Hand-over note after the customer visit.

The customer makes automation equipment and sells it from a catalogue to small machine shops, technical colleges and test labs. Their buyers keep asking for a compact six-axis industrial robot arm to load machines and handle small parts. They expect to sell 800 a year and want the works cost, without the controller, under €9,000.

What the arm has to do:
- carry 7 kg at the tool flange, with 854 mm of reach from the column axis to the wrist centre, two shifts a day
- turn at least 300° about its column
- reach 150°/s on the three main axes and 250°/s on the wrist axes
- repeat a position within ±0.05 mm
- stay where it is, loaded, when the power goes
- weigh no more than 40 kg, so that two people can set it up
- keep its fixed base, sockets included, within 250 mm wide and 300 mm deep

What it has to fit:
- a level pedestal with four M10 threads on a 160 mm square
- tools made for an ISO 9409-1-31.5-4-M5 flange
- the customer's own controller, which runs six 200 V servo motors, 1,250 W in all

Users want to work three double-acting grippers from the forearm, with one more air line and ten signal lines there. Air is at up to 4.9 bar. No hose or cable may hang beside the arm between base and forearm.

It works indoors in the dry, to IP40. A technician must be able to change any motor on site with hand tools, without cutting a cable.

The customer has milling, turning, grinding, sheet-metal and welding shops, a paint line and an assembly hall. They buy in castings of every usual kind, forgings, extrusions, plastic and rubber mouldings, gears, springs, printed parts, circuit boards and plating.

---

**What the load asks of each axis**

I start from the stretched arm. The links are 75 mm from the column to the shoulder axis, 365 mm of upper arm, then a forearm 405 mm long and offset by 90. Reach to the wrist centre is 75 + 365 + √(90² + 405²) = 855 mm. The flange is 80 mm further on.

The payload weighs 68.7 N. It stands 858 mm from the shoulder axis J2 and 493 mm from the elbow axis J3, so it asks 59 and 34 N m. With the links' own weight I estimate 131 N m at J2 and 57 at J3. Two shifts a day means that these must lie under the continuous ratings, not only under the peaks.

I split the controller's 1,250 W as 400, 400, 200, 100, 100 and 50 W from J1 to J6.

**Gearing without backlash, and a way through for the cables**

Three arc minutes of backlash, as in a good planetary gearbox, would be 0.75 mm at 858 mm. Against ±0.05 mm that rules it out, so every joint gets a strain wave reducer with its own crossed roller bearing.

The hoses and cables have to cross four turning joints without showing. Solid reducers with the motor in line would block the axis. Hollow frameless motors would leave it open, but four special motors work against the €9,000. I take hollow reducers for J1 to J4, put catalogue servo motors with short shafts beside them, and join the two with toothed belts. J1 to J3 share one motor plate and one belt size, and J4 to J6 share a smaller plate.

The belt also gives ratio. J2's 1.27 N m motor through 120:1 alone, at 75% efficiency, gives 114 N m, which is too little. With 24 and 32 teeth the ratio is 160:1, and the reducer's own limit of 140 N m rules. J3 gets 0.64 × 133 × 0.75 = 64 N m. The price is motor speed: J2 at 200°/s needs 5,330 rpm, so the motors must be ordered for that.

J1 lifts no weight. It has the same drive as J2, and its 217 N m peak could accelerate the payload alone (7 × 0.933² = 6.1 kg m²) at about 36 rad/s². J4 and J5 see 68.7 × 0.08 = 5.5 N m from the payload and have 19. J6 has 6 N m, enough for 7 kg held 87 mm off its axis.

An aluminium tube in each hollow joint keeps the harness off the fast shaft. The tightest is J3's, 18.5 mm inside and 47% full. The harness is gripped at mid-travel; J4 twists it 190° over 0.40 m, or 475° a metre, so I specify robot wire good for 600.

**An arm on one side, and a wrist that stays short**

A forked upper arm would need a second cheek and a second bearing at both ends. Even with the wrist turned aside, the payload's line lies at most 73 + 80 = 153 mm from J2's bearing, which adds 11 N m of tilt, so one side is enough. The hollow arm is also the cable duct. At its waist, taken as a box 128 × 60 with 6.5 mm walls, J2's 217 N m peak gives about 3 MPa, against a yield of at least 165. Casting and stiffness set the walls, not strength.

For J6 the simple answer is a motor in line behind the flange. That motor is 74 mm long and would move the load out by about as much, adding 5 N m to J3's 57 before its own weight counts. So both wrist motors lie across the forearm. J5's belt runs outside one cheek of the fork to a flat reducer. J6's runs outside the other to a cross shaft and a pair of mitre gears. J5 then turns J6 a little, which the controller must correct.

**Staying put, and stopping**

J2 to J6 have spring-applied brakes with their motors' rated torque. J2 holds 1.27 × 160 = 203 N m against 131, J3 85 against 57, and J5 26 against about 6. J1 stands upright on a level pedestal, so no weight turns it and it has no brake. But a power cut in mid-turn would let it swing on, so its motor needs a brake like J2's; the base must find room for 29 mm more, and the controller must supply the brakes with at least 1.65 A instead of 1.5.

J1's hard stop sits inside the base rim. A 12 mm hardened pin in a rubber sleeve hangs from the shoulder, 80 mm from the axis, and meets a cast rib. At the drive's peak it takes 217 / 0.08 = 2.7 kN. With a 9.4 mm lever that bends the pin to about 150 MPa. J2 and J3 stop on rubber pads on steel blocks. J4 to J6 have no hard stops and are limited in software; past its range, J5 would strike the fork. So J5 still needs a stop of its own or a monitored limit in the controller, to be settled before release.

**Making 800 a year**

The six housings are sand-cast A356, heat treated, then milled. From solid, the upper arm alone would start as some 23 kg of billet (0.50 × 0.16 × 0.106 m). Die-casting tools for six housings don't pay at this number, and steel cores couldn't be drawn from a closed arm; a sand core is broken up and shaken out. In return, each casting needs draft, openings for the core prints, and stock on its machined faces.

The seven covers are moulded ABS, about 2.5 mm thick. Thermoformed covers would need separate screw posts. Motor plates, brackets and panels are laser-cut steel, and the slots in the motor plates let each belt be tensioned by 1.5 mm either way. Shafts, bearing housings and the tool flange are turned from C45.

The plate on the forearm that carries the air and signal ports is also the manifold for three double-solenoid valves. So one 4 mm supply hose comes through the arm instead of six, beside the 6 mm through line.

**Putting it together, and taking it apart**

The shoulder goes onto the base with its reducer, then the upper arm, elbow and fork follow with their drives. The wrist is built on the bench and slid between the cheeks. Harness and covers come last.

The belts of J1 to J4 encircle the harness, so a new one means parting the harness. Brackets at J2 and J3 therefore carry a plug for every strand that goes on, and the base's sockets come off from behind their panel. Pairs of index holes across each joint let a two-pin gauge reset the zero after a motor change.

J4's motor leaves through J3's opening, so J3's comes out first. J1's is reached from below, with the arm off its pedestal.

**Check against the brief**

- Reach 854 mm: met, 855.
- Payload 7 kg: to be tested. J2 uses about 94% of its continuous torque and J3 about 89%. A load 100 mm ahead of the flange uses up J3's at full reach.
- Two shifts: to be tested. By my estimate a peak of J2 tilts J1's bearing slightly past its lasting 258 N m, so the controller must lower the acceleration there. The life of the reducers, belts and harness in such use has still to be worked out.
- Turn of 300°: met, 340°.
- Speeds: set at 175, 200 and 200°/s, then 300, 300 and 480. To be tested with the motors ordered.
- ±0.05 mm: to be tested.
- Holding without power: not met as drawn, since J1 has no brake. On estimated loads the other brakes are strong enough, which is to be tested. They act through the belts, so a broken belt releases its joint. The manual must have the belts renewed at set hours, keep people from under the arm, and have any of J2 to J6 propped before its motor or belt comes out.
- Mass 40 kg: met, 36.1 with the tool block, and 36.5 once J1 has a motor like J2's (1.6 kg instead of 1.2).
- Base 250 × 300: met, 212 × 265 with sockets.
- Pedestal, flange, 200 V and 1,250 W: met, with four 12 mm holes on a 160 mm square, four M5 threads on a 31.5 mm circle, and six 200 V motors with the split above.
- Air and signals: met in number, with six switched outlets, one through line and ten poles. No hose or cable beside the arm: met, the harness runs inside it from the base to the forearm. Tightness at 4.9 bar is to be tested.
- IP40: to be tested. The gaps at J1, J3 and J4 are 0.8 mm. J2's is 2 mm and opens onto the sealed reducer.
- Motor change: to be tested. Every motor has plugs and a way out, with the two detours above, but J1's also needs the cables in the base moved aside. Taking 36 kg off the pedestal needs a second person; does the buyer accept that?
- €9,000: not costed, so the works cost at 800 a year must be worked out before release. Catalogue motors, shared plates and belts, and sand castings serve it.

Two more weak spots come from my own choices and stay open. The wrist motors must be short: J5's ends 2.8 mm under its cover and J6's 1.5 mm from J5's belt, so the order must fix their lengths at 98 and 74 mm. And the stop pads are for a slow overrun; after a blow at full speed the pads, block and reducer need inspection. They and J1's sleeve must stop the loaded arm at full speed, so thicker buffers have to be worked out, and the pin, rib and blocks behind them checked for that blow. This costs some travel, of which J1 can spare 340 − 300 = 40°.

**J1's brake and the buffers still to be drawn**

The model that follows doesn't have J1's brake or the thicker buffers yet. Both hold up its release, as do the choice of J5's stop or limit and the works cost.

design.py (build123d, millimetres) builds the pieces and their assembly, and ends with product, the parts list, where each made piece names the folder of its shop programs. Its other words: bodies: what moves as one, the first standing still; joins: how the copies of a body hold; joints: a tree, each at 0 in the pose drawn; couples: gears, screws, belts and cables; cables: drawn only; order: each copy with the way it comes from, and how far; show: about six seconds of the product at work; stands: false if it is held, hung or bolted down; mounted: what a wall, door or bench holds; yearly: how many are made in a year; spec: the ratings, loads, sizes and flows of such a product; drives: what moves each axis; tools: tool points with their payload; unit: two parts of one bought reducer or screw. Part 1 of 4:

FILE: design.py
"""Six-axis industrial arm, 854 mm reach, 7 kg: cast aluminium links, strain wave reducers, belted servo motors."""
import math
from collections import namedtuple
from functools import cache

from build123d import *


# ---------------------------------------------------------------- axes
J2_AHEAD, J2_HEIGHT = 75, 335
UPPER_ARM, ELBOW_RISE, FOREARM, FLANGE_OUT = 365, 90, 405, 80
POSE = {"J1": -112, "J2": 2.3, "J3": 121.7, "J4": 90, "J5": 30, "J6": 20}
TRAVEL = {"J1": (-170, 170), "J2": (-100, 135), "J3": (-119, 169), "J4": (-190, 190), "J5": (-120, 120), "J6": (-360, 360)}
OVERRUN = 1.5  # degrees from the end of a range to its buffer

BASE = Rot(0, 0, -90 - POSE["J1"])  # its connector box lies toward its own +y
SHOULDER = Location()  # the arm reaches toward -x
ARM = Pos(-J2_AHEAD, 0, J2_HEIGHT) * Rot(0, -POSE["J2"], 0)
ELBOW = ARM * Pos(0, 0, UPPER_ARM) * Rot(0, 90 - POSE["J3"], 0)
FORK = ELBOW * Pos(-FOREARM, 0, ELBOW_RISE) * Rot(POSE["J4"], 0, 0)
WRIST = FORK * Rot(0, POSE["J5"], 0)
HAND = WRIST * Rot(POSE["J6"], 0, 0)

# ---------------------------------------------------------------- standard sizes
PITCH = {2: 0.4, 2.5: 0.45, 3: 0.5, 4: 0.7, 5: 0.8, 6: 1, 8: 1.25, 12: 1, 14: 1}
CLEAR = {2: 2.4, 2.5: 2.9, 3: 3.4, 4: 4.5, 5: 5.5, 6: 6.6, 8: 9}
TAP_DRILL = {2: 1.6, 3: 2.5, 4: 3.3, 5: 4.2, 6: 5, 8: 6.8, 14: 13}
CAP_HEAD = {2: (3.8, 1.5), 2.5: (4.5, 2), 3: (5.5, 2.5), 4: (7, 3), 5: (8.5, 4), 6: (10, 5), 8: (13, 6)}  # head, key
WASHER = {3: (3.2, 7, 0.5), 4: (4.3, 9, 0.8)}
DOWELS, PIN_PRESS = {3: (8, 4.5), 4: (10, 6.5), 5: (10, 5)}, 0.03  # a locating pin's length, and how deep it sits; a pressed pin's hole is reamed under size
O_CORD, O_GROOVE_W, O_GROOVE_H = 1.5, 2, 1.15  # ISO 3601, static
DRILL_POINT, JIG_POINT = 140, 118
DRAFT = math.tan(math.radians(1.5))
LEAD_IN, PILOT_PLAY, BEARING_PRESS, SMALL_BEARING_PRESS = 0.5, 0.02, 0.008, 0.006  # the bearings' seats are k5
COVER_WALL, JOINT_GAP = 2.5, 0.8
COVER_FILLET, ROOF_FILLET, HUMP_FILLET = 1.5, 3, 1.2  # the corners between the covers' walls


def polar(r, angle, centre=(0, 0)):
    return centre[0] + r * math.cos(math.radians(angle)), centre[1] + r * math.sin(math.radians(angle))


def ring(circle, count, start=None):
    """Evenly spaced places on a bolt circle; the first lies half a pitch off the x axis."""
    start = 180 / count if start is None else start
    return [polar(circle / 2, start + 360 * k / count) for k in range(count)]


def corners(x, y, centre=(0, 0)):
    return [(centre[0] + i * x, centre[1] + j * y) for i, j in ((1, 1), (-1, 1), (-1, -1), (1, -1))]


def side(y, x=0, z=0, turn=0):
    """A plane across the arm at y that faces -y; its own x and y are the link's x and z."""
    return Plane((x, y, z), x_dir=(polar(1, turn)[0], 0, polar(1, turn)[1]), z_dir=(0, -1, 0))


def far_side(y, x=0, z=0):
    """A plane across the arm at y that faces +y."""
    return Plane((x, y, z), x_dir=(1, 0, 0), z_dir=(0, 1, 0))


def front(x, z=0, turn=0):
    """A plane at x that faces the tool; its own x is the link's y."""
    return Plane((x, 0, z), x_dir=(0, *polar(1, turn)), z_dir=(-1, 0, 0))


def level(z, turn=0):
    return Plane((0, 0, z), x_dir=(*polar(1, turn), 0), z_dir=(0, 0, 1))


# ---------------------------------------------------------------- drives
# Hollow strain wave units. z = 0 is the circular spline's face, the output flange lies toward +z, the input stub toward -z.
Unit = namedtuple("Unit", "size flange ring spigot shaft bore ring_h height outer inner thread screws wall stub")
UNIT_25 = Unit(25, 110, 90, 60, 38, 29, 16, 42, 102, 77, 4, 12, 10, 19)
UNIT_20 = Unit(20, 90, 75, 50, 30, 21, 15, 40, 84, 62, 3, 12, 10, 19)
UNIT_17 = Unit(17, 80, 64, 45, 28, 19, 15, 38, 74, 54, 3, 8, 8, 15)
SPIGOT_H, FLANGE_PILOT = 7, 4
TUBE_GAP, TUBE_WALL, TUBE_COLLAR, TUBE_COLLAR_H, TUBE_PRESS = 0.35, 0.9, 14, 4, 0.04
INDEX_D, INDEX_DEPTH = 3, 4  # a pair of index holes stands in line across each joint at its zero; a two-pin gauge bridges them for mastering

# Servo motors, ordered with short shafts. z = 0 is the flange's face, the shaft points to +z.
Frame = namedtuple("Frame", "square pilot pilot_h circle thread screws flange_h shaft shaft_l rotor cap")
FRAME_60 = Frame(60, 50, 3, 70, 5, 4, 7, 14, 23, 32, 54)
FRAME_40 = Frame(40, 30, 2.5, 46, 4, 2, 5, 8, 13, 20, 38)
SMALL_MOTOR_WASHER = (4.1, 7, 1)  # DIN 7980
KEY_W, KEY_L, KEY_SUNK, KEY_END = 5, 14, 3, 1  # DIN 6885, on the 14 mm shafts
Motor = namedtuple("Motor", "frame watts stator brake encoder grams")
# J2 to J6 have spring-applied brakes. The wrist's motors are short, with flat brakes: J5's ends under the hump, J6's short of the J5 belt
MOTORS = {"J1": Motor(FRAME_60, 400, 63, 0, 22, 1200), "J2": Motor(FRAME_60, 400, 63, 29, 22, 1600), "J3": Motor(FRAME_60, 200, 46, 29, 22, 1200),
          "J4": Motor(FRAME_40, 100, 56, 28, 20, 650), "J5": Motor(FRAME_40, 100, 56, 22, 20, 650), "J6": Motor(FRAME_40, 50, 40, 14, 20, 500)}

# Belt stages, with the round grooves of ISO 13050 type H: pitch, pitch line over the tips, groove width, depth and tip radius, belt back, belt width,
# teeth on the motor and on the reducer, belt length
Stage = namedtuple("Stage", "pitch line groove depth tip back width small large length")
STAGE_5M = Stage(5, 0.57, 3.2, 2.2, 0.5, 1.6, 12, 24, 32, 265)
STAGE_J4 = Stage(3, 0.38, 2, 1.3, 0.3, 1.2, 6, 25, 40, 177)
STAGE_J5 = Stage(3, 0.38, 2, 1.3, 0.3, 1.2, 6, 25, 25, 336)
STAGE_J6 = Stage(3, 0.38, 2, 1.3, 0.3, 1.2, 6, 25, 25, 234)
FLANK_ANGLE = 6
PULLEY_PILOT, PULLEY_WEB, PULLEY_SCREW = 4, 5, 2.5


def pitch_radius(stage, teeth):
    return teeth * stage.pitch / (2 * math.pi)


def centres(stage):
    """The distance between the pulleys that takes up the belt."""
    big, small = pitch_radius(stage, stage.large), pitch_radius(stage, stage.small)
    free = stage.length - math.pi * (big + small)
    return (free + math.sqrt(free ** 2 - 8 * (big - small) ** 2)) / 4


# Motor plates: thickness, and how far their seat lies behind the reducer's face
PLATE_T, PLATE_SEAT = 5, 32
PLATE_SCREWS = [(18, 46), (50, 37), (50, -37), (18, -46)]
SMALL_PLATE_T, SMALL_PLATE_SEAT, SMALL_PLATE_SCREW = 4, 21, 25
TENSION = 1.5  # the slots' travel each way

J1_DRIVE, J1_OUTPUT = level(172, 90), level(172 + UNIT_25.height)  # in the base, in the shoulder
J2_FACE, J3_FACE = -46, -54
J2_DRIVE, J2_OUTPUT = side(J2_FACE, -J2_AHEAD, J2_HEIGHT, -50), side(J2_FACE - UNIT_25.height)  # in the shoulder, in the upper arm
J3_DRIVE, J3_OUTPUT = side(J3_FACE, turn=170), side(J3_FACE - UNIT_20.height, 0, UPPER_ARM)  # in the elbow, in the upper arm
FORK_REAR = 173
J4_OUTPUT = front(FORK_REAR - FLANGE_PILOT)  # in the fork
J4_DRIVE = front(FORK_REAR - FLANGE_PILOT + UNIT_17.height - FOREARM, ELBOW_RISE, -6)  # in the elbow

# ---------------------------------------------------------------- base
SKIRT_Z, SKIRT_R = 210, 106  # the shoulder's
BASE_H, BASE_R, BASE_WALL = SKIRT_Z - JOINT_GAP, 97, 12
FOOT, FOOT_H, FOOT_HOLES, FOOT_CORNER, BOLT_SEAT_R = 200, 18, 160, 17, 40  # four M10 on a 160 square
BOX_W, BOX_REAR, BOX_H = 112, 136, 172  # the connector box
PANEL_W, PANEL_H, PANEL_T, PANEL_Z = 104, 150, 3, 88
PANEL_SCREWS = corners(46, 69) + [(46, 0), (-46, 0)]
SOLE_T, SOLE_DEPTH = 3, 5  # the bottom plate
SOLE_SCREWS = [polar(84, a) for a in (-90, -25, 205)] + [(46, 100), (-46, 100)]
# The J1 stop lies inside the rim, out of the upper arm's way: a pin hangs from the shoulder, and its rubber sleeve meets a rib of the base
J1_STOP_R, J1_BUFFER, J1_BUFFER_H, J1_PIN, J1_PIN_L, J1_PIN_SUNK = 80, 16, 18, 12, 45, 26
J1_RIB_EDGE, J1_RIB_ROOT, J1_RIB_FOOT, J1_RIB_FLARE, J1_SPOKE_R, J1_SPOKE_H = 74.5, 90, 32, 11, 13, 27
DECK_HOLES, DECK_SUNK = ring(136, 4, 0), 2  # they hold the casting on the mill, and are plugged

# ---------------------------------------------------------------- shoulder
SKIRT_TOP, SHOULDER_WALL = 247, 7.5
CONE = [(SKIRT_R, SKIRT_TOP + 2), (86, 254), (56, 267), (0, 276)]  # it lies low enough for the upper arm to pass while the J2 buffer is crushed
BARREL_R, NECK_NEAR, NECK_FAR, NECK_EDGE = 70, -52, 58, 16
RAMP = [(17, 323), (43, 297), (68, 277), (89, 256)]
SCOOP_R, SCOOP_FLARE = 86, 13
PAD, PAD_Z, PAD_OUT, PAD_TURN, PAD_HOLES = (49, 28), 232, 109, 12, 32  # two oval seats for the lifting hangers, whose eyes stand above the folded arm's centre of mass
INDEX_X, INDEX_Z, J2_INDEX, J3_INDEX = 7, 4, 150, 240  # the index holes of J1, and the directions of those of J2 and J3 in the upper arm
LUG_R, LUG_W, LUG_H = 124, 16, 24
HOOD_Y, HOOD_TOP, HOOD_R, HOOD_TOP_R = 48, 111, (67, 52), (42, 44)  # the motor cover on the far side
# Stop blocks on the shoulder and the elbow: radius, direction, angle from the middle to the faces of its pads and to its screws, width and height
Stop = namedtuple("Stop", "r angle reach screws width height")
J2_STOP, J3_STOP = Stop(62, -12.5, 24, 10, 11, 20), Stop(75, 155, 27.5, 12, 15, 15)
STOP_PAD, STOP_PIN, STOP_PIN_L, STOP_PIN_SUNK, RIB_ANGLE, RIB_R = 8, 6, 24, 10, 14, 59

# ---------------------------------------------------------------- upper arm
# Outlines from the inner face outward: y at J2, y at J3, radius at J2, radius at J3, front edge and rear edge at the waist
ARM_PARTING = -104
ARM_INNER = [(-42, -42, 76, 59), (ARM_PARTING, ARM_PARTING, 78, 60.5)]
ARM_LEVELS = [(-104, -104, 78, 60.5, 85, 43), (-116, -114, 77.5, 59, 84.5, 42.5), (-127, -122, 76.5, 56, 83.5, 41.5), (-135, -129, 75, 53, 82, 40.5), (-142, -135, 72.5, 50.5, 79.5, 38.5)]
ARM_FACE = (-154, -147, 57, 42, 69, 29)
ARM_WALL, ARM_J2_END, ARM_J3_END, ARM_WAIST = 6.5, -48, J3_FACE - JOINT_GAP, -90
J2_COVER_Y, J2_COVER_R, J2_COVER_SCREWS = -139, 89, [(-48, 60), (26, 73), (13, -61)]
J3_COVER_Y, J3_COVER_R, J3_COVER_SCREWS = -130, 68, [(-43, UPPER_ARM - 43), (22, UPPER_ARM - 56.5), (5, UPPER_ARM + 41)]
ARM_BOSSES, ARM_BOSS_Y, ARM_BOSS_D = [(-73, 218), (30, 221)], -149, 16

# ---------------------------------------------------------------- elbow
ELBOW_FRONT, ELBOW_WALL, ELBOW_NEAR_WALL = FORK_REAR + JOINT_GAP - FOREARM, 5.5, 7
TILT, RIDGE = 30, 118  # the round rear runs 30 degrees below the forearm's line, from a ridge 118 ahead of J3
ELBOW_NEAR, ELBOW_FAR = -50, 88
# Sections of the housing from the J4 seam back: top (x, z), bottom (x, z), far side, far corner radius, rise of the underside toward the near side
ELBOW_ROWS = [((-236, 140.5), (-236, 40.5), 50, 12, 2.2), ((-200, 140), (-210, 33), 62, 14, 6), ((-160, 138.5), (-186, 22), 73, 18, 10.5), ((-112, 136), (-163, 6), 82, 25, 13)]
RECESS = [(-240, 54, 10), (-112, 44, 10), (-90, 44, -2)]  # along the near side: x, the chamfer's upper edge, and how far the wall below it is set in
# Outlines of the round rear: y, centre and radius of its round end, top and bottom at the ridge
DOME_ROWS, DOME_EDGES = [(ELBOW_NEAR - 0.5, (0, 0), 62, 77, -66), (22, (-11, -7), 65, 83, -79), (ELBOW_FAR + 2, (-24, -14), 60, 78, -75)], (15, 32)
HUB_R, ELBOW_PARTING = 58, 22
CAP_Y, CAP_EDGE, CAP_SCREWS = 60, 4.5 - RIDGE, [(-106, 70), (-106, -68.5), (15, -53), (-10, 44.5)]  # the cover of the J3 motor on the far side
CAP_FRONT, CAP_DRAFT = CAP_EDGE - 0.2, math.tan(math.radians(1))  # its straight wall stays close to the ridge, for IP40
# The hatch over the J4 motor on the top: direction and height of its seat, and on it the cover's edges (near, far, rear, front)
HATCH_ANGLE, HATCH_OUT, HATCH, HATCH_H = 49, 56, (-38, 53, 13, 133), 7.5
HATCH_SCREWS = [(-29, 124), (-29, 22), (46, 74)]

# ---------------------------------------------------------------- fork and wrist
CHEEK_R, FORK_H, FORK_W, SLOT, SLOT_END = 45, 96, 82, 61, 52
FORK_COLLAR, TRAY_Y, TRAY_RIM = 165, 35, 5
CHEEK_TOP, HUMP_TOP, HUMP_X, HUMP_Z = 51.5, 68, (102, 163), (-24, 46)
CHEEK_CROWN = [(0, 0), (0.28, 0.5), (0.54, 2.2), (0.75, 4.8), (0.9, 8), (1, 11.5)]  # share of the height, and how far the edge runs in
CHEEK_SCREWS = [(50, 38), (50, -38), (156, 40), (156, -40)]
EYE_SCREWS, FORK_MARK = [(161, -22), (161, 15)], (157, 10)  # beside the J4 seam; the first stands on a boss
J5_MOTOR, J6_MOTOR = polar(centres(STAGE_J5), 5), polar(centres(STAGE_J6), -3)
PULLEY_Y = 39
WRIST_R, WRIST_W, WRIST_FRONT, NOSE_D = 44.5, 60, 54, 56
PORTS = (66, 122, 34.5)  # the port plate: front, rear, half width
PORT_SEAT, PORT_TOP, PORT_UNDER = 46, 49, 36
PORT_SCREWS = corners(23.5, 30.5, (94, 0))
RAIL_X, RAIL_Z, RAIL_W, RAIL_H, RAIL_T = (-16, 98), 20, 22, 11, 1.5
RAIL_SCREWS = [(-8, RAIL_Z), (90, RAIL_Z)]


# ---------------------------------------------------------------- shapes that several pieces use
def outline(points, radii=0):
    """A polygon with rounded corners."""
    radii = radii if isinstance(radii, (list, tuple)) else [radii] * len(points)
    with BuildSketch() as sketch:
        with BuildLine():
            Polyline(*points, close=True)
        make_face()
        for point, r in zip(points, radii):
            if r:
                fillet(sketch.vertices().sort_by_distance((*point, 0))[0], r)
    return sketch.face()


def rounded(x0, x1, y0, y1, r):
    return outline([(x0, y0), (x1, y0), (x1, y1), (x0, y1)], r)


def disc(r, centre=(0, 0)):
    return Face(Wire.make_circle(r, Plane((*centre, 0))))


def hull(a, ra, b, rb):
    """Two circles and their tangents."""
    way = math.degrees(math.atan2(b[1] - a[1], b[0] - a[0]))
    turn = math.degrees(math.acos((ra - rb) / math.dist(a, b)))
    with BuildSketch() as sketch:
        with BuildLine():
            ThreePointArc(polar(ra, way + turn, a), polar(ra, way + 180, a), polar(ra, way - turn, a))
            Line(polar(ra, way - turn, a), polar(rb, way - turn, b))
            ThreePointArc(polar(rb, way - turn, b), polar(rb, way, b), polar(rb, way + turn, b))
            Line(polar(rb, way + turn, b), polar(ra, way + turn, a))
        make_face()
    return sketch.face()


def prism(plane, face, z0, z1):
    return Solid.extrude(plane.offset(z0) * face, plane.z_dir * (z1 - z0))


def lofted(sections, ruled=True):
    """A solid through (plane, outline) pairs."""
    return Solid.make_loft([(plane * face).outer_wire() for plane, face in sections], ruled)


def cone(plane, centre, r0, z0, r1, z1):
    return lofted([(plane.offset(z0), disc(r0, centre)), (plane.offset(z1), disc(r1, centre))])


def turned(points, radii=0, plane=Plane.XY):
    """A profile of (r, z) points, revolved about the plane's z."""
    return plane * Solid.revolve(Plane.XZ * outline(points, radii), 360, Axis.Z)


def block(x0, x1, y0, y1, z0, z1):
    return Solid.make_box(x1 - x0, y1 - y0, z1 - z0, Plane((x0, y0, z0)))


def one(builder):
    """The single solid that a builder has made."""
    (solid,) = builder.part.solids()
    return solid


# Machined features. The tool comes from the seat's +z side, or from the other if way is -1.
Holes = namedtuple("Holes", "seat spots d depth kind way", defaults=("drill", 1))  # kind: drill, tap, ream, flat, or pin, which a jig reams to its floor
Bore = namedtuple("Bore", "seat d depth way", defaults=(1,))  # the seat is its mouth, which has a lead-in
Flat = namedtuple("Flat", "seat shape height way", defaults=(1,))  # the seat is its floor


def facing(feature):
    return feature.seat if feature.way > 0 else Plane(feature.seat.origin, feature.seat.x_dir, -feature.seat.z_dir)


def drilled_depth(holes):
    """How deep the drill's full diameter goes."""
    return holes.depth + {"tap": 3 * PITCH.get(holes.d, 0), "ream": 1.5}.get(holes.kind, 0)


def drill_size(holes):
    return {"tap": TAP_DRILL.get(holes.d), **dict.fromkeys(("ream", "pin"), round(holes.d - 0.2, 1))}.get(holes.kind, holes.d)


def machine(*features):
    """Cuts holes, bores and flats into the part that is being built."""
    tools = []
    for f in features:
        if isinstance(f, Flat):
            tools += [prism(f.seat, f.shape, 0, f.way * f.height)]
        elif isinstance(f, Bore):
            r = f.d / 2
            tools += [turned([(0, -f.depth), (r, -f.depth), (r, -LEAD_IN), (r + LEAD_IN, 0), (0, 0)], plane=facing(f))]
        else:
            r, core, deep = f.d / 2, drill_size(f) / 2, drilled_depth(f)
            point = 0 if f.kind == "flat" else core / math.tan(math.radians((JIG_POINT if f.kind == "pin" else DRILL_POINT) / 2))
            steps = [(core, -deep), (core, -f.depth)] if deep > f.depth else []
            hole = turned([(0, -deep - point), *steps, (r, -f.depth), (r, 1), (0, 1)])
            tools += [Plane(f.seat.from_local_coords(spot), f.seat.x_dir, f.seat.z_dir * f.way) * hole for spot in f.spots]
    add(tools, mode=Mode.SUBTRACT)


def pin_seat(seat, at, d, way=1):
    return Holes(seat, [at], d - PIN_PRESS, DOWELS[d][1], "ream", way)


def drive_seat(drive, unit):
    """What the housing on the motor's side has for a hollow unit: pilot bore, dowel, screw holes and a seat for the heads."""
    return {"pilot": Bore(drive, unit.spigot + PILOT_PLAY, unit.wall + 3),
            "dowel": pin_seat(drive, (unit.inner / 2, 0), unit.thread),
            "screws": Holes(drive, ring(unit.inner, unit.screws), CLEAR[unit.thread], unit.wall + 3),
            "heads": Flat(drive.offset(-unit.wall), disc(unit.inner / 2 + unit.thread + 0.5), 5, -1)}


def output_seat(output, unit):
    """What the driven link has for a hollow unit: pilot, dowel, a tight seat for the cable tube's collar, and tapped holes."""
    return {"flange pilot": Bore(output.offset(-FLANGE_PILOT), unit.flange + PILOT_PLAY, FLANGE_PILOT, -1),
            "flange dowel": pin_seat(output, (unit.outer / 2, 0), unit.thread, -1),
            "collar": Bore(output, unit.bore + TUBE_COLLAR, TUBE_COLLAR_H, -1),
            "way": Holes(output.offset(TUBE_COLLAR_H), [(0, 0)], unit.bore + 8, 13, "flat", -1),
            "flange screws": Holes(output, ring(unit.outer, unit.screws), unit.thread, flange_screw_length(unit) - unit.height + unit.ring_h + 1.5, "tap", -1)}


def flange_screw_length(unit):
    return 30 if unit is UNIT_17 else 35


def index_hole(seat, centre, r, angle, z):
    """A radial hole in a link's skin, r from the joint's axis, which is the seat's z through centre."""
    at = seat.from_local_coords((*polar(r, angle, centre), z))
    return Holes(Plane(at, seat.z_dir, at - seat.from_local_coords((*centre, z))), [(0, 0)], INDEX_D, INDEX_DEPTH, "pin")


def plate_seat(drive):
    """The two rails that carry a motor plate, faced and tapped."""
    seat = drive.offset(-PLATE_SEAT)
    return {"rail 1": Flat(seat, hull(PLATE_SCREWS[0], 8.5, PLATE_SCREWS[1], 8.5), 4, -1), "rail 2": Flat(seat, hull(PLATE_SCREWS[2], 8.5, PLATE_SCREWS[3], 8.5), 4, -1),
            "plate screws": Holes(seat, PLATE_SCREWS, 4, 11.5, "tap", -1)}


def rails(drive, root):
    """The same rails as cast, with stock on top."""
    return [lofted([(drive.offset(-root), hull(a, 6.5, b, 6.5)), (drive.offset(-PLATE_SEAT - 2), hull(a, 5.5, b, 5.5))]) for a, b in (PLATE_SCREWS[:2], PLATE_SCREWS[2:])]


def stop_screws(stop):
    return [polar(stop.r, stop.angle + way * stop.screws) for way in (1, -1)]


def stop_outline(stop, more=0):
    """A piece of a ring about the joint's axis, cut back at each end for a pad."""
    half = lambda r: stop.reach - math.degrees(math.asin((STOP_PAD - more) / r))
    arcs = [[polar(r, stop.angle + way * k * half(r)) for k in (-1, 0, 1)] for way in (1, -1) for r in [stop.r + way * (stop.width / 2 + more)]]
    with BuildSketch() as sketch:
        with BuildLine():
            for arc, following in zip(arcs, arcs[::-1]):
                ThreePointArc(*arc)
                Line(arc[-1], following[0])
        make_face()
    return sketch.face()


def stop_seat(seat, stop):
    """Two screws hold a stop block down, and a hardened dowel between them takes the blow."""
    return {"stop": Holes(seat, stop_screws(stop), 6, 14, "tap"), "stop dowel": Holes(seat, [polar(stop.r, stop.angle)], STOP_PIN - PIN_PRESS, STOP_PIN_SUNK, "ream")}


def roofed(half, y0, y1, z0, z1):
    """A block that is parted at x = 0, with draft to both sides."""
    less = half * DRAFT
    return lofted([(Plane.YZ.offset(x), rounded(y0 + k * less, y1 - k * less, z0 + k * less, z1 - k * less, 0)) for x, k in ((-half, 1), (0, 0), (half, 1))])


# ---------------------------------------------------------------- base
@cache
def base_skin():
    with BuildPart() as skin:
        with BuildSketch(Plane.XZ):
            with BuildLine():
                Polyline((SKIRT_R, BASE_H - 4), (SKIRT_R, BASE_H + 6), (0, BASE_H + 6), (0, 5), (BASE_R + 2.5, 5), (BASE_R + 2.5, FOOT_H - 2))
                Spline((BASE_R + 2.5, FOOT_H - 2), (BASE_R, FOOT_H + 12), tangents=((-0.5, 1), (0, 1)))
                Line((BASE_R, FOOT_H + 12), (BASE_R, 130))
                Spline((BASE_R, 130), (BASE_R + 2.5, 175), (SKIRT_R, BASE_H - 4), tangents=((0, 1), (0.25, 1)))
            make_face()
        revolve(axis=Axis.Z)
        half = FOOT / 2
        plan = outline([(half, half - 1.5), (0, half + 1), (-half, half - 1.5), (-half, 1.5 - half), (0, -half - 1), (half, 1.5 - half)], [FOOT_CORNER, 0, FOOT_CORNER] * 2)
        add(prism(Plane.XY, plan, -8, FOOT_H + 4) & roofed(half + 1, -FOOT, FOOT, -20, FOOT_H + 2))
        add(roofed(BOX_W / 2, 60, BOX_REAR + 4, -7, BOX_H))  # connector box
    return one(skin)


def sole_outline(less=0):
    """The keyhole-shaped plate under the base."""
    with BuildSketch() as sketch:
        Circle(91 - less)
        add(rounded(less - 51, 51 - less, 0, 124 - less, 11 - less))
        fillet([v for v in sketch.vertices() if 60 < v.Y < 90], 10 + less)
    return sketch.face()


def j1_stop_rib():
    """It fills the sector that the buffer never enters, and flares into the wall."""
    flank = polar(J1_STOP_R, 180 - TRAVEL["J1"][1] - OVERRUN)[1] - J1_BUFFER / 2
    half = [(flank, J1_RIB_EDGE), (flank, J1_RIB_ROOT), (J1_RIB_FOOT, J1_RIB_ROOT), (J1_RIB_FOOT, SKIRT_R)]
    radii = [2, J1_RIB_FLARE, 0, 0]
    return outline(half + [(-x, y) for x, y in half[::-1]], radii + radii[::-1])


@cache
def base_room():
    """Below the deck the motor's room, above it the reducer's."""
    r, deck, under = BASE_R - BASE_WALL, J1_DRIVE.origin.Z, J1_DRIVE.origin.Z - UNIT_25.wall
    with BuildPart() as room:
        add(turned([(0, -30), (78, -30), (78, 14), (r, 26), (r, under), (50, under), (46, under - 2), (27, under - 2), (27, deck + 2), (47, deck + 2), (51, deck - DECK_SUNK),
                    (r + 2, deck - DECK_SUNK), (SKIRT_R - BASE_WALL, BASE_H - 4), (SKIRT_R - BASE_WALL, BASE_H + 30), (0, BASE_H + 30)], [0, 0, 4, 6, 6, 0, 0, 0, 0, 0, 0, 6, 0, 0, 0]))
        add(prism(Plane.XY, rounded(-41, 41, 0, 116, 8), -29, 30))
        add(prism(Plane.YZ, rounded(40, BOX_REAR - 9, 16, under + 1.5, 6), BASE_WALL - BOX_W / 2, BOX_W / 2 - BASE_WALL))
        add(prism(side(0, 0, PANEL_Z), rounded(-40, 40, -63, 63, 8), -BOX_REAR - 30, -100))
        add([*rails(J1_DRIVE, 6), prism(Plane.XY, j1_stop_rib(), deck - DECK_SUNK - 1, BASE_H + 6)], mode=Mode.SUBTRACT)
    return one(room)


PANEL_SEAT = Plane((0, BOX_REAR, PANEL_Z), x_dir=(-1, 0, 0), z_dir=(0, 1, 0))
BASE_CUTS = {
    "sole": Flat(level(0), rounded(-110, 110, -110, BOX_REAR + 14, 0), 10, -1),
    "plate recess": Flat(level(SOLE_DEPTH), sole_outline(), SOLE_DEPTH, -1),
    "sole screws": Holes(level(SOLE_DEPTH), SOLE_SCREWS, 3, 6, "tap", -1),
    "foot holes": Holes(level(0), corners(FOOT_HOLES / 2, FOOT_HOLES / 2), 12, FOOT_H + 3, "drill", -1),
    "pin holes": Holes(level(0), [(-88, -58), (88, -58)], 6, 10, "ream", -1),
    "rim": Flat(level(BASE_H), disc(SKIRT_R + 4), 10),
    "unit face": Flat(J1_DRIVE, disc(52), 4),
    **drive_seat(J1_DRIVE, UNIT_25), **plate_seat(J1_DRIVE),
    **{f"bolt seat {k + 1}": Flat(level(FOOT_H - 2), disc(BOLT_SEAT_R, at), 6) for k, at in enumerate(corners(FOOT / 2, FOOT / 2))},
    "deck holes": Holes(J1_DRIVE, DECK_HOLES, CLEAR[6], UNIT_25.wall + 1),
    "index": Holes(Plane.YZ.offset(SKIRT_R), [(INDEX_X, BASE_H - INDEX_Z)], INDEX_D, INDEX_DEPTH, "pin"),
    "panel face": Flat(PANEL_SEAT, rounded(-64, 64, 6 - PANEL_Z, 92, 0), 6),
    "panel screws": Holes(PANEL_SEAT, PANEL_SCREWS, 4, 8, "tap")}


def make_base():
    with BuildPart() as base:
        add(base_skin())
        add(base_room(), mode=Mode.SUBTRACT)
        machine(*BASE_CUTS.values())
    return one(base)


# ---------------------------------------------------------------- shoulder
J2_AT = (-J2_AHEAD, J2_HEIGHT)
J2_MOTOR = (centres(STAGE_5M), 0)
HOOD_SEAT = J2_DRIVE.offset(J2_FACE - HOOD_Y)
HOOD_ANGLES = (85, 180, 275, 25)  # three screws round the joint's axis, one round the motor's
HOOD_SCREWS = [polar(HOOD_R[0] - 6.5, a) for a in HOOD_ANGLES[:3]] + [polar(HOOD_R[1] - 6.5, HOOD_ANGLES[3], J2_MOTOR)]


def hood_outline(more=0):
    return hull((0, 0), HOOD_R[0] + more, J2_MOTOR, HOOD_R[1] + more)


def neck_outline(less):
    """The shoulder from the side: the J2 barrel, the ramp behind it and the throat below it."""
    r = BARREL_R - less
    back = [(x - 0.7 * less, z - 0.7 * less) for x, z in RAMP]
    throat = (less - 91, SKIRT_TOP - 6)
    with BuildSketch() as sketch:
        with BuildLine():
            barrel = ThreePointArc(polar(r, 228, J2_AT), polar(r, 120, J2_AT), polar(r, 24, J2_AT))
            Spline(barrel @ 1, *back, tangents=(barrel % 1, (0.72, -0.69)))
            Polyline(back[-1], (back[-1][0], SKIRT_Z + 23), (throat[0], SKIRT_Z + 23), throat)
            Spline(throat, barrel @ 0, tangents=((0, 1), barrel % 0))
        make_face()
    return sketch.face()


def neck(less, near, far, edge):
    """The outline with draft from y = 0 and round edges on both sides."""
    with BuildPart() as body:
        add(lofted([(side(y), neck_outline(less + abs(y) * DRAFT)) for y in (near, 0, far)]))
        fillet([e for e in body.edges() if e.bounding_box().size.Y < 1 and abs(e.center().Y) > 1 and e.center().Z > SKIRT_TOP and e.center().X < 70], edge)
    return one(body)


def scoops(more):
    """Room for the upper arm's barrel on the near side, and for the motor cover on the far side; both have stock on their floors."""
    near = lofted([(side(-y), disc(SCOOP_R + more + SCOOP_FLARE * share, J2_AT)) for y, share in ((2.5 - J2_FACE - 2 * more, 0), (80, 1), (125, 1.2))])
    far = lofted([(HOOD_SEAT.offset(-2.5 + 2.2 * more), hood_outline(2 + more)), (HOOD_SEAT.offset(-75), hood_outline(4.5 + more))])
    return [near, far]


PAD_SEATS = [Plane(Rot(0, 0, turn) * Location(side(-PAD_OUT, 0, PAD_Z))) for turn in (PAD_TURN, 180 - PAD_TURN)]


def oval(more=0):
    with BuildSketch() as sketch:
        Ellipse(PAD[0] / 2 + more, PAD[1] / 2 + more)
    return sketch.face()


@cache
def shoulder_skin():
    with BuildPart() as skin:
        add(neck(0, NECK_NEAR, NECK_FAR, NECK_EDGE))
        add(turned([(0, SKIRT_Z - 6), (SKIRT_R, SKIRT_Z - 6), *CONE], [0, 0, 8, 40, 40, 0]))
        add(scoops(0), mode=Mode.SUBTRACT)
        add([lofted([(seat.offset(-13), oval(3.4)), (seat, oval())]) for seat in PAD_SEATS])
        lug = [(-SKIRT_R + 4, SKIRT_Z + 2), (-SKIRT_R + 4, SKIRT_Z + LUG_H + 9), (-LUG_R, SKIRT_Z + LUG_H - 7), (-LUG_R, SKIRT_Z + 2)]
        add(lofted([(side(y), outline([(x + k, z + k * (1 if z < SKIRT_Z + 5 else -1)) for x, z in lug], [0, 0, 5, 2])) for y, k in ((-LUG_W / 2, 0.3), (0, 0), (LUG_W / 2, 0.3))]))
    return one(skin)


def hood_opening(less=0):
    """The way in for the J2 motor, with a lug at each cover screw."""
    with BuildSketch() as sketch:
        add(hood_outline(-6 - less))
        with Locations(*HOOD_SCREWS):
            Circle(5.5 + less, mode=Mode.SUBTRACT)
    return sketch.face()


@cache
def shoulder_room():
    w, floor = SHOULDER_WALL, J1_OUTPUT.origin.Z + 14
    with BuildPart() as room:
        add(neck(w, NECK_NEAR + w, NECK_FAR - w, NECK_EDGE - w))
        add(turned([(0, floor), (59, floor), (72, SKIRT_Z + 8), (SKIRT_R - w - 1, SKIRT_Z + 8), *[(min(r, SKIRT_R - w - 1), z - w + 1) for r, z in CONE]], [0, 8, 8, 4, 6, 10, 30, 0]))
        add([lofted([(seat.offset(-8), oval(2)), (seat.offset(-20), oval(-1))]) for seat in PAD_SEATS], mode=Mode.SUBTRACT)
        spoke = [(level(SKIRT_Z + z), hull((-SKIRT_R, 0), r, (-UNIT_25.flange / 2, 0), r)) for z, r in ((6, J1_SPOKE_R + 6), (12, J1_SPOKE_R + 1), (J1_SPOKE_H, J1_SPOKE_R))]
        add(lofted(spoke), mode=Mode.SUBTRACT)  # from the hub to the skirt; it holds the J1 stop pin
        add(scoops(5), mode=Mode.SUBTRACT)
        add(prism(side(0), disc(BARREL_R + 3, J2_AT), -J2_FACE - UNIT_25.wall - 2, 60), mode=Mode.SUBTRACT)
        add(cone(J2_DRIVE, (0, 0), 27, -20, 25, 30))
        add(lofted([(HOOD_SEAT.offset(14), hood_opening()), (HOOD_SEAT.offset(-30), hood_opening(0.01))]))
        add([*rails(J2_DRIVE, 6), cone(side(J2_FACE, *J2_AT), stop_screws(J2_STOP)[0], 6.5, -6, 6, -21)], mode=Mode.SUBTRACT)
    return one(room)


SHOULDER_CUTS = {
    "skirt": Flat(level(SKIRT_Z), disc(SKIRT_R + 6), 10, -1),
    **output_seat(J1_OUTPUT, UNIT_25),
    "J1 stop pin": Holes(level(SKIRT_Z), [(-J1_STOP_R, 0)], J1_PIN - PIN_PRESS, J1_SPOKE_H + 1, "ream", -1),
    "unit face": Flat(J2_DRIVE, disc(SCOOP_R - 1), 4),
    **drive_seat(J2_DRIVE, UNIT_25), **plate_seat(J2_DRIVE),
    **stop_seat(side(J2_FACE, *J2_AT), J2_STOP),
    **{f"pad screws {k + 1}": Holes(seat, [(way * PAD_HOLES / 2, 0) for way in (-1, 1)], 8, 12, "tap") for k, seat in enumerate(PAD_SEATS)},
    "J1 index": Holes(side(-SKIRT_R), [(INDEX_X, SKIRT_Z + INDEX_Z)], INDEX_D, INDEX_DEPTH, "pin"),
    "J2 index": index_hole(side(0), J2_AT, BARREL_R - 0.7, J2_INDEX, 30),
    "hood seat": Flat(HOOD_SEAT, hood_outline(1), 4, -1),
    "hood screws": Holes(HOOD_SEAT, HOOD_SCREWS, 4, 10.5, "tap", -1)}


def make_shoulder():
    with BuildPart() as shoulder:
        add(shoulder_skin())
        add(shoulder_room(), mode=Mode.SUBTRACT)
        machine(*SHOULDER_CUTS.values())
    return one(shoulder)


# ---------------------------------------------------------------- upper arm
J3_AT = (0, UPPER_ARM)


def arm_outline(y2, y3, r2, r3, ahead, behind, less=0):
    """One outline of the bowed arm: a circle at each joint, a convex front edge and a concave rear edge."""
    r2, r3, ahead, behind = r2 - less, r3 - less, ahead - less, behind - less
    mean, points = (r2 + r3) / 2, []
    for sag, way in ((ahead - mean, -1), (mean - behind, 1)):
        to_mean = UPPER_ARM ** 2 / (8 * sag) + sag / 2
        d2, d3 = to_mean + way * (r2 - mean), to_mean + way * (r3 - mean)
        z = (d2 ** 2 - d3 ** 2 + UPPER_ARM ** 2) / (2 * UPPER_ARM)
        centre = Vector(math.sqrt(d2 ** 2 - z ** 2), z)
        ends = [Vector(at) + (centre - Vector(at)).normalized() * (way * r) for at, r in (((0, 0), r2), (J3_AT, r3))]
        points.append((ends[0], centre + ((ends[0] + ends[1]) / 2 - centre).normalized() * (ends[0] - centre).length, ends[1]))
    (a0, a1, a2), (b0, b1, b2) = points
    arcs = [(a0, a1, a2), (a2, (0, UPPER_ARM + r3), b2), (b2, b1, b0), (b0, (0, -r2), a0)]
    return Plane((0, y2, 0), x_dir=(1, 0, 0), z_dir=(0, -UPPER_ARM, y3 - y2)), Face(Wire([Edge.make_three_point_arc(*arc) for arc in arcs]))


def arm_body(less, first=0):
    """The arm from one of its outlines out to its flat face."""
    face = (ARM_FACE[0] + less, ARM_FACE[1] + less, *ARM_FACE[2:])
    edge = (ARM_LEVELS[-1][0] + less / 2, ARM_LEVELS[-1][1] + less / 2, *ARM_LEVELS[-1][2:])
    rows = [arm_outline(*row, less) for row in (*ARM_LEVELS[:-1], edge)]
    return lofted(rows, False).fuse(lofted([rows[-1], arm_outline(*face, less / 3)]))


def arm_waist(less):
    """What is left of the inner side: a crowned back, and a flared barrel at each joint."""
    with BuildPart() as waist:
        add(prism(level(0), disc(260, (-23, ARM_WAIST - less - 260)), -120, UPPER_ARM + 120))
        if not less:
            add(lofted([(side(y), disc(r, at)) for y, r, at in ((-38, 75, (0, 0)), (-58, 78, (0, 0)), (-76, 83, (3, 2)), (-90, 93, (8, 6)), (-100, 112, (18, 13)), (-108, 146, (34, 24)))], False))
            add(lofted([(side(y), disc(r, (0, UPPER_ARM - drop))) for y, r, drop in ((-45, 59.5, 0), (-62, 61.5, 0), (-77, 66, 2), (-90, 78, 6), (-100, 99, 12), (-108, 130, 18))], False))
    return one(waist)


@cache
def arm_skin():
    with BuildPart() as skin:
        add(lofted([arm_outline(y2, y3, r2, r3, ahead - 1.7 * k, behind - 1.7 * k) for (y2, y3, r2, r3), (ahead, behind), k in zip(ARM_INNER, [ARM_LEVELS[0][4:]] * 2, (1, 0))]))
        add(arm_waist(0), mode=Mode.INTERSECT)
        add(arm_body(0))
        add(stop_lug(side(ARM_J3_END - 1, *J3_AT), *stop_angles(J3_STOP, [a - 90 for a in TRAVEL["J3"]]), 57.5, J3_STOP.r + J3_STOP.width / 2 + 1, 0, 39))
        add([cone(side(0), at, ARM_BOSS_D / 2 + 0.8, 125, ARM_BOSS_D / 2, 1.5 - ARM_BOSS_Y) for at in ARM_BOSSES])
    return one(skin)


def stop_lug(seat, first, last, inner, outer, top, root):
    """A drafted rib between two angles, whose flank meets a stop block's pad."""
    return lofted([(seat.offset(z), outline([polar(inner - k, first - k), polar(outer + k, first - k), polar(outer + k, last + k), polar(inner - k, last + k)])) for z, k in ((top, 0), (root, 1))])


def stop_angles(stop, travel):
    """The sector that a stop block and its pads never enter, as the arm sees it."""
    spare = OVERRUN + stop.reach
    return stop.angle + travel[1] + spare, stop.angle + travel[0] + 360 - spare


J2_RIBS = stop_angles(J2_STOP, [-a for a in TRAVEL["J2"][::-1]])


@cache
def arm_sockets():
    """The open barrels that take the J2 and J3 units, the first with the two ribs of its stop."""
    sockets = []
    for at, end, output, r in (((0, 0), ARM_J2_END, J2_OUTPUT, 70), (J3_AT, ARM_J3_END, J3_OUTPUT, 55)):
        depth = end - output.origin.Y - FLANGE_PILOT
        sockets.append(turned([(0, -20), (r + 0.6, -20), (r - 1.3, depth), (0, depth)], [0, 0, 3, 0], side(end, *at)))
    ribs = [stop_lug(side(ARM_J2_END), a, a + RIB_ANGLE, RIB_R, 74, -4, ARM_J2_END - J2_OUTPUT.origin.Y - FLANGE_PILOT + 1) for a in (J2_RIBS[0], J2_RIBS[1] - RIB_ANGLE)]
    return [sockets[0].cut(*ribs), sockets[1]]


@cache
def arm_room():
    """The cable duct from one cover to the other."""
    w = ARM_WALL
    with BuildPart() as room:
        add(lofted([arm_outline(y, y, *ARM_LEVELS[0][2:], w) for y in (ARM_WAIST, ARM_PARTING)]))
        add(arm_waist(w), mode=Mode.INTERSECT)
        add(arm_body(w))
        add([prism(side(0), disc(84), 80, 14 - J2_OUTPUT.origin.Y), prism(side(0), disc(66, J3_AT), 80, 10.5 - J3_OUTPUT.origin.Y)], mode=Mode.SUBTRACT)
        add([prism(side(J2_COVER_Y), disc(J2_COVER_R + 6), -8, 30), prism(side(J3_COVER_Y), disc(J3_COVER_R + 6, J3_AT), -7, 30)], mode=Mode.SUBTRACT)
        add([cone(side(0), at, 7, 132, 7, 160) for at in ARM_BOSSES], mode=Mode.SUBTRACT)
        add([cone(side(J2_COVER_Y), (0, 0), 56, -12, 54, 45), cone(side(J3_COVER_Y), J3_AT, 36, -10, 34, 45)])
    return one(room)


CLIP_SEATS = [side(J2_OUTPUT.origin.Y - 13.5, 10, 38), side(J3_OUTPUT.origin.Y - 10, 13, UPPER_ARM - 23)]  # harness guides
ARM_EARTH = 12  # the earth screw, beside the lower clip
ARM_CUTS = {
    **{f"clip seat {k + 1}": Flat(seat, rounded(-22, end + 6, -6.5, 6.5, 6), 2) for k, (seat, end) in enumerate(zip(CLIP_SEATS, (ARM_EARTH, 0)))},
    "clip screw 1": Holes(CLIP_SEATS[0], [(0, 0), (ARM_EARTH, 0)], 4, 7, "tap"), "clip screw 2": Holes(CLIP_SEATS[1], [(0, 0)], 4, 6, "tap"),
    "J2 end": Flat(side(ARM_J2_END), disc(84), 8, -1), "J3 end": Flat(side(ARM_J3_END), disc(66, J3_AT), 14, -1),
    **{"J2 " + name: cut for name, cut in output_seat(J2_OUTPUT, UNIT_25).items()},
    **{"J3 " + name: cut for name, cut in output_seat(J3_OUTPUT, UNIT_20).items()},
    "J2 cover seat": Flat(side(J2_COVER_Y), disc(J2_COVER_R), 20), "J3 cover seat": Flat(side(J3_COVER_Y), disc(J3_COVER_R, J3_AT), 22),
    "J2 cover screws": Holes(side(J2_COVER_Y), J2_COVER_SCREWS, 4, 10, "tap"), "J3 cover screws": Holes(side(J3_COVER_Y), J3_COVER_SCREWS, 4, 9, "tap"),
    "J2 index": index_hole(side(0), (0, 0), 77.3, J2_INDEX, 6 - ARM_J2_END), "J3 index": index_hole(side(0), J3_AT, 61.4, J3_INDEX, 6 - ARM_J3_END),
    "boss faces": Holes(side(ARM_BOSS_Y - 3), ARM_BOSSES, ARM_BOSS_D + 2, 3, "flat"), "boss screws": Holes(side(ARM_BOSS_Y), ARM_BOSSES, 6, 10, "tap")}


def make_upper_arm():
    with BuildPart() as arm:
        add(arm_skin())
        add([arm_room(), *arm_sockets()], mode=Mode.SUBTRACT)
        machine(*ARM_CUTS.values())
    return one(arm)


def cover_bosses(seat, screws, thread, floor, height):
    """Posts in a cover, and the wells and holes in them that sink its screws."""
    well = CAP_HEAD[thread][0] / 2 + 0.5
    posts = [cone(seat, at, well + 1.6, 0, well + 1.6 + height * DRAFT, height) for at in screws]
    wells = [turned([(0, 0), (CLEAR[thread] / 2, 0), (CLEAR[thread] / 2 + 0.1, floor), (well, floor), (well + height * DRAFT, height + 5), (0, height + 5)], plane=seat.shift_origin(seat.from_local_coords(at))) for at in screws]
    return posts, wells


def open_bosses(seat, screws, ways, thread, floor, height):
    """The same for screws close to a steep wall: each well opens through the wall, in its direction of ways."""
    well, slant = CAP_HEAD[thread][0] / 2 + 0.5, height * DRAFT
    scallop = lambda at, way, r, z0, z1: lofted([(seat.offset(z), hull(at, r + more, polar(3 * well, way, at), r + more + 1)) for z, more in ((z0, 0), (z1, slant))])
    posts = [scallop(at, way, well + 1.6, 0, height) for at, way in zip(screws, ways)]
    wells = [scallop(at, way, well, floor, height + 5).fuse(cone(seat, at, CLEAR[thread] / 2, 0, CLEAR[thread] / 2 + 0.1, floor)) for at, way in zip(screws, ways)]
    return posts, wells


Shell = namedtuple("Shell", "seat outside room wells")  # a moulded cover: its parting, its body, the core's part and the pins from outside
COVER_FLOOR = 2.5


def cover(shell):
    with BuildPart() as part:
        add(shell.outside)
        add([shell.room, *shell.wells], mode=Mode.SUBTRACT)
    return one(part)


def arm_cover_shell(y, at, r, screws):
    """The end of the upper arm's outer face, cut off at the cover's seat."""
    seat = side(y)
    posts, wells = cover_bosses(seat, screws, 4, COVER_FLOOR, 25)
    outside = arm_body(0) & cone(seat, at, r - 0.5, 0, r - 1, 25)
    seam = cone(seat, at, r - 0.5 - COVER_WALL, 0, r - 1 - COVER_WALL, 25)
    with BuildPart() as room:
        add(arm_body(COVER_WALL + 0.3))
        fillet(room.faces().filter_by(GeomType.PLANE).sort_by(Axis.Y)[0].edges(), ROOF_FILLET)
        add(seam, mode=Mode.INTERSECT)
        fillet([e for e in room.faces().filter_by(GeomType.CONE).edges() if e.center().Y < y - 1 and e.length > COVER_FILLET], COVER_FILLET)
    return Shell(seat, outside, one(room).cut(*posts), wells)


@cache
def j2_cover_shell():
    return arm_cover_shell(J2_COVER_Y, (0, 0), J2_COVER_R, J2_COVER_SCREWS)


@cache
def j3_cover_shell():
    return arm_cover_shell(J3_COVER_Y, J3_AT, J3_COVER_R, J3_COVER_SCREWS)


def make_j2_cover():
    return cover(j2_cover_shell())


def make_j3_cover():
    return cover(j3_cover_shell())

def cup(seat, sections, edge):
    """A drafted cup through (height, outline) pairs, with a round edge at its top."""
    with BuildPart() as body:
        add(lofted([(seat.offset(z), shape) for z, shape in sections], len(sections) < 3))
        fillet(body.faces().sort_by(Axis(seat.origin, seat.z_dir))[-1].edges(), edge)
    return one(body)


@cache
def hood_shell():
    """The cover of the J2 motor and belt."""
    seat = Plane(HOOD_SEAT.origin, HOOD_SEAT.x_dir, -HOOD_SEAT.z_dir)
    screws = [(x, -y) for x, y in HOOD_SCREWS]
    height = HOOD_TOP - HOOD_Y
    posts, wells = open_bosses(seat, screws, [-a for a in HOOD_ANGLES], 4, COVER_FLOOR, height)
    section = lambda share, less: hull((0, 0), HOOD_R[0] + share * (HOOD_TOP_R[0] - HOOD_R[0]) - less, J2_MOTOR, HOOD_R[1] + share * (HOOD_TOP_R[1] - HOOD_R[1]) - less)
    body = lambda less: cup(seat, [(rise * (height - less), section(share, less)) for rise, share in ((0, 0), (0.5, 0.4), (1, 1))], 18 - less)
    return Shell(seat, body(0), body(COVER_WALL).cut(*posts), wells)


def make_shoulder_cover():
    return cover(hood_shell())


# ---------------------------------------------------------------- elbow
REAR = Plane((0, 0, 0), x_dir=(0, 1, 0), z_dir=(math.cos(math.radians(TILT)), 0, -math.sin(math.radians(TILT))))  # its z runs from the ridge to the round end
CAP_SEAT = side(CAP_Y, turn=-TILT)
HATCH_SEAT = Plane((0, 0, 0), x_dir=(0, 1, 0), z_dir=(polar(1, HATCH_ANGLE)[0], 0, polar(1, HATCH_ANGLE)[1])).offset(HATCH_OUT)


def dome_outline(centre, r, top, bottom, less):
    """A round end with its two tangents, which pass the ridge at top and bottom."""
    ends = []
    for q, way in ((top, 1), (bottom, -1)):
        at = (-RIDGE, q - way * less)
        turn = math.atan2(at[1] - centre[1], at[0] - centre[0]) - way * math.acos((r - less) / math.dist(at, centre))
        touch = Vector(polar(r - less, math.degrees(turn), centre))
        ends.append((touch, Vector(at) + (Vector(at) - touch) * (20 / (touch.X + RIDGE))))
    with BuildSketch() as sketch:
        with BuildLine():
            ThreePointArc(ends[0][0], (centre[0] + r - less, centre[1]), ends[1][0])
            Polyline(*ends[1], *ends[0][::-1])
        make_face()
    return sketch.face()


@cache
def dome(less):
    """The round rear of the elbow, from the ridge back."""
    far = Plane(REAR.from_local_coords((ELBOW_FAR - less, 0, -RIDGE)), x_dir=REAR.y_dir, z_dir=REAR.z_dir * DRAFT + Vector(0, 1, 0))
    with BuildPart() as body:
        add(lofted([(side(y + less * (y < 0), turn=-TILT), dome_outline(*row, less)) for y, *row in DOME_ROWS], False))
        split(bisect_by=far, keep=Keep.BOTTOM)
        for end, r in zip((0, -1), DOME_EDGES):
            fillet(body.faces().sort_by(Axis.Y)[end].edges().sort_by(Axis(REAR.origin, REAR.z_dir))[1:], r - less)
        split(bisect_by=REAR.offset(-RIDGE), keep=Keep.TOP)
    return one(body)


def elbow_section(top, bottom, far, far_r, rise, crown, less):
    up = Vector(top[0] - bottom[0], 0, top[1] - bottom[1])
    plane = Plane((bottom[0], 0, bottom[1]), x_dir=(0, 1, 0), z_dir=Vector(0, 1, 0).cross(up))
    near, far, low, high = ELBOW_NEAR - 1 + less, far - less, less, up.length - less
    points = [(near, low + rise), (ELBOW_PARTING, low), (far, low + 1.4), (far, high - 1.4), (ELBOW_PARTING, high), (near, high - crown)]
    return plane, outline(points, [14 - less, 150, far_r - less, far_r - less, 150, 14 - less])


def elbow_body(less):
    """The housing from the J4 seam to its round end, in one closed shell with a flat near side."""
    top, bottom = (REAR.from_local_coords((0, q + proud, -RIDGE)) for q, proud in zip(DOME_ROWS[1][3:], (0.7, -1.6)))
    rows = [*ELBOW_ROWS, ((top.X, top.Z), (bottom.X, bottom.Z), ELBOW_FAR + 0.6, DOME_EDGES[1] - 2, 10.5)]
    with BuildPart() as body:
        add([lofted([elbow_section(*row, 2.4 + k * k / 8, less) for k, row in enumerate(rows)], False), dome(less)])
        near = ELBOW_NEAR + (less and ELBOW_NEAR_WALL)
        split(bisect_by=side(near), keep=Keep.BOTTOM)
        section = lambda z, deep: outline([(near - 12, z + 13), (near + deep, z - deep * 13 / 12), (near + deep, -60), (near - 12, -60)], [0, 8, 0, 0])
        add(lofted([(Plane.YZ.offset(x), section(z + less / 2, deep)) for x, z, deep in RECESS]), mode=Mode.SUBTRACT)
    return one(body)


def hatch_outline(less=0):
    near, far, rear, ahead = HATCH
    return rounded(near + less, far - less, rear + less, ahead - less, 12 - less)


def with_lugs(opening, screws, r=5.5):
    """An opening that leaves a lug at each cover screw."""
    with BuildSketch() as sketch:
        add(opening)
        add([disc(r, at) for at in screws], mode=Mode.SUBTRACT)
    return sketch.faces().sort_by(SortBy.AREA)[-1]


ELBOW_J3_INDEX, ELBOW_J4_INDEX = index_hole(side(0), (0, 0), 61.2, J3_INDEX + 90, 34), index_hole(front(ELBOW_FRONT, ELBOW_RISE), (0, 0), 56, 0, -5.5)


@cache
def elbow_skin():
    with BuildPart() as skin:
        add(elbow_body(0))
        add([prism(HATCH_SEAT, hatch_outline(-1.5), 2, 30), prism(CAP_SEAT, rounded(CAP_EDGE + 1.5, 70, -95, 95, 0), -40, -2.5)], mode=Mode.SUBTRACT)
        add([prism(HATCH_SEAT, hatch_outline(), -14, 2), cone(ELBOW_J4_INDEX.seat, (0, 0), 4.8, -6, 4, 0)])
        add(cone(side(0), (0, 0), HUB_R, -ELBOW_NEAR - 6, HUB_R - 0.4, 2 - J3_FACE))
        add(lofted([(side(y), stop_outline(J3_STOP, more)) for y, more in ((ELBOW_NEAR + 1, 2.5), (J3_FACE - 2, 1.5))]))  # the seat of the stop block
    return one(skin)


J4_PLATE_SCREWS = [(centres(STAGE_J4), way * SMALL_PLATE_SCREW) for way in (1, -1)]
J4_POST_CUT, J4_POST_CUT_R = [(26, 16), (26, -16)], 25  # a disc cutter faces the two posts through the hatch


@cache
def elbow_room():
    """The J4 unit's socket, the room of the J3 and J4 drives behind its bulkhead, and the two ways into it."""
    u = UNIT_17
    with BuildPart() as room:
        add(elbow_body(ELBOW_WALL))
        split(bisect_by=J4_DRIVE.offset(-u.wall - 1.5), keep=Keep.BOTTOM)
        add([lofted([(J4_DRIVE.offset(z), hull(at, r, (at[0] + 1, at[1] * 1.8), r)) for z, r in ((-5, 7), (-SMALL_PLATE_SEAT - 1.5, 6.5))]) for at in J4_PLATE_SCREWS], mode=Mode.SUBTRACT)
        add([cone(J3_DRIVE, (0, 0), 42, -8, 38, -UNIT_20.wall - 2.5), *rails(J3_DRIVE, 8)], mode=Mode.SUBTRACT)
        add([prism(HATCH_SEAT, hatch_outline(-1.5), -7, 30), cone(ELBOW_J3_INDEX.seat, (0, 0), 7, -3, 5, -8)], mode=Mode.SUBTRACT)
        add([prism(HATCH_SEAT, disc(5.5, at), -11, 0) for at in HATCH_SCREWS], mode=Mode.SUBTRACT)
        add([prism(CAP_SEAT, hull(at, 5.5, (at[0], at[1] * 1.2), 8), -2.5, 13) for at in CAP_SCREWS], mode=Mode.SUBTRACT)
        add(prism(HATCH_SEAT, with_lugs(hatch_outline(7), HATCH_SCREWS), -20, 30))
        add(turned([(0, -14), (20, -14), (20, 1.5), (43, 1.5), (43, 70), (0, 70)], [0, 0, 0, 3, 0, 0], J4_DRIVE))
        add(cone(J3_DRIVE, (0, 0), 22, -20, 21, 20))
    return one(room)


ELBOW_CUTS = {
    "hub face": Flat(side(J3_FACE), disc(J3_STOP.r + J3_STOP.width), 4),
    **{"J3 " + name: cut for name, cut in {**drive_seat(J3_DRIVE, UNIT_20), **plate_seat(J3_DRIVE)}.items()},
    **stop_seat(side(J3_FACE), J3_STOP),
    "seam": Flat(front(ELBOW_FRONT, ELBOW_RISE), rounded(-58, 58, -58, 58, 0), 8),
    "J4 unit face": Flat(J4_DRIVE, disc(38), 3),
    **{"J4 " + name: cut for name, cut in drive_seat(J4_DRIVE, UNIT_17).items()},
    "J4 posts": Flat(J4_DRIVE.offset(-SMALL_PLATE_SEAT), hull(J4_POST_CUT[0], J4_POST_CUT_R, J4_POST_CUT[1], J4_POST_CUT_R), 4, -1),
    "J4 plate screws": Holes(J4_DRIVE.offset(-SMALL_PLATE_SEAT), J4_PLATE_SCREWS, 3, 8, "tap", -1),
    "J3 index": ELBOW_J3_INDEX, "J4 index": ELBOW_J4_INDEX,
    "cap seat": Flat(CAP_SEAT, rounded(CAP_EDGE - 0.5, 70, -95, 95, 0), 40, -1), "cap screws": Holes(CAP_SEAT, CAP_SCREWS, 4, 9, "tap", -1),
    "hatch seat": Flat(HATCH_SEAT, hatch_outline(-1), 12), "hatch screws": Holes(HATCH_SEAT, HATCH_SCREWS, 3, 7, "tap")}


def make_elbow():
    with BuildPart() as elbow:
        add(elbow_skin())
        add(elbow_room(), mode=Mode.SUBTRACT)
        machine(*ELBOW_CUTS.values())
    return one(elbow)


CAP_BASE = Plane(CAP_SEAT.origin, CAP_SEAT.x_dir, -CAP_SEAT.z_dir)


@cache
def cap_shell():
    """The far side of the round rear, over the J3 motor, on z = 0."""
    height = ELBOW_FAR - CAP_Y
    screws = [(x, -y) for x, y in CAP_SCREWS]
    posts, wells = (a + b for a, b in zip(open_bosses(Plane.XY, screws[:2], (-90, 90), 4, COVER_FLOOR, height), cover_bosses(Plane.XY, screws[2:], 4, COVER_FLOOR, height)))
    body = lambda less: CAP_BASE.to_local_coords(dome(less)) & lofted([(level(z), rounded(CAP_FRONT + less + z * CAP_DRAFT, 70, -95, 95, 0)) for z in (0, height + 5)])
    with BuildPart() as room:
        add(body(COVER_WALL))
        fillet([e for e in room.faces().sort_by(Axis.X)[0].edges() if e.center().Z > 1], COVER_FILLET)
    return Shell(Plane.XY, body(0), one(room).cut(*posts), wells)


def make_elbow_cover():
    return cover(cap_shell())


@cache
def hatch_shell():
    """On z = 0."""
    posts, wells = cover_bosses(Plane.XY, HATCH_SCREWS, 3, COVER_FLOOR, HATCH_H)
    body = lambda less: cup(Plane.XY, [(0, hatch_outline(less)), (HATCH_H - less, hatch_outline(less + 0.3))], 4 - less)
    return Shell(Plane.XY, body(0), body(COVER_WALL - 0.3).cut(*posts), wells)


def make_hatch_cover():
    return cover(hatch_shell())


# ---------------------------------------------------------------- fork
def fork_outline(less=0, rear=FORK_COLLAR + 1, corner=0):
    """The forearm from the side: round about J5, and a little higher at the rear."""
    r, high = CHEEK_R - less, FORK_H / 2 - less
    slope = math.degrees(math.atan2(FORK_H / 2 - CHEEK_R, FORK_COLLAR))
    with BuildSketch() as sketch:
        with BuildLine():
            nose = ThreePointArc(polar(r, 90 + slope), (-r, 0), polar(r, 270 - slope))
            Polyline(nose @ 1, (rear - less, -high), (rear - less, high), nose @ 0)
        make_face()
        if corner:
            fillet(sketch.vertices().group_by(Axis.X)[-1], corner)
    return sketch.face()
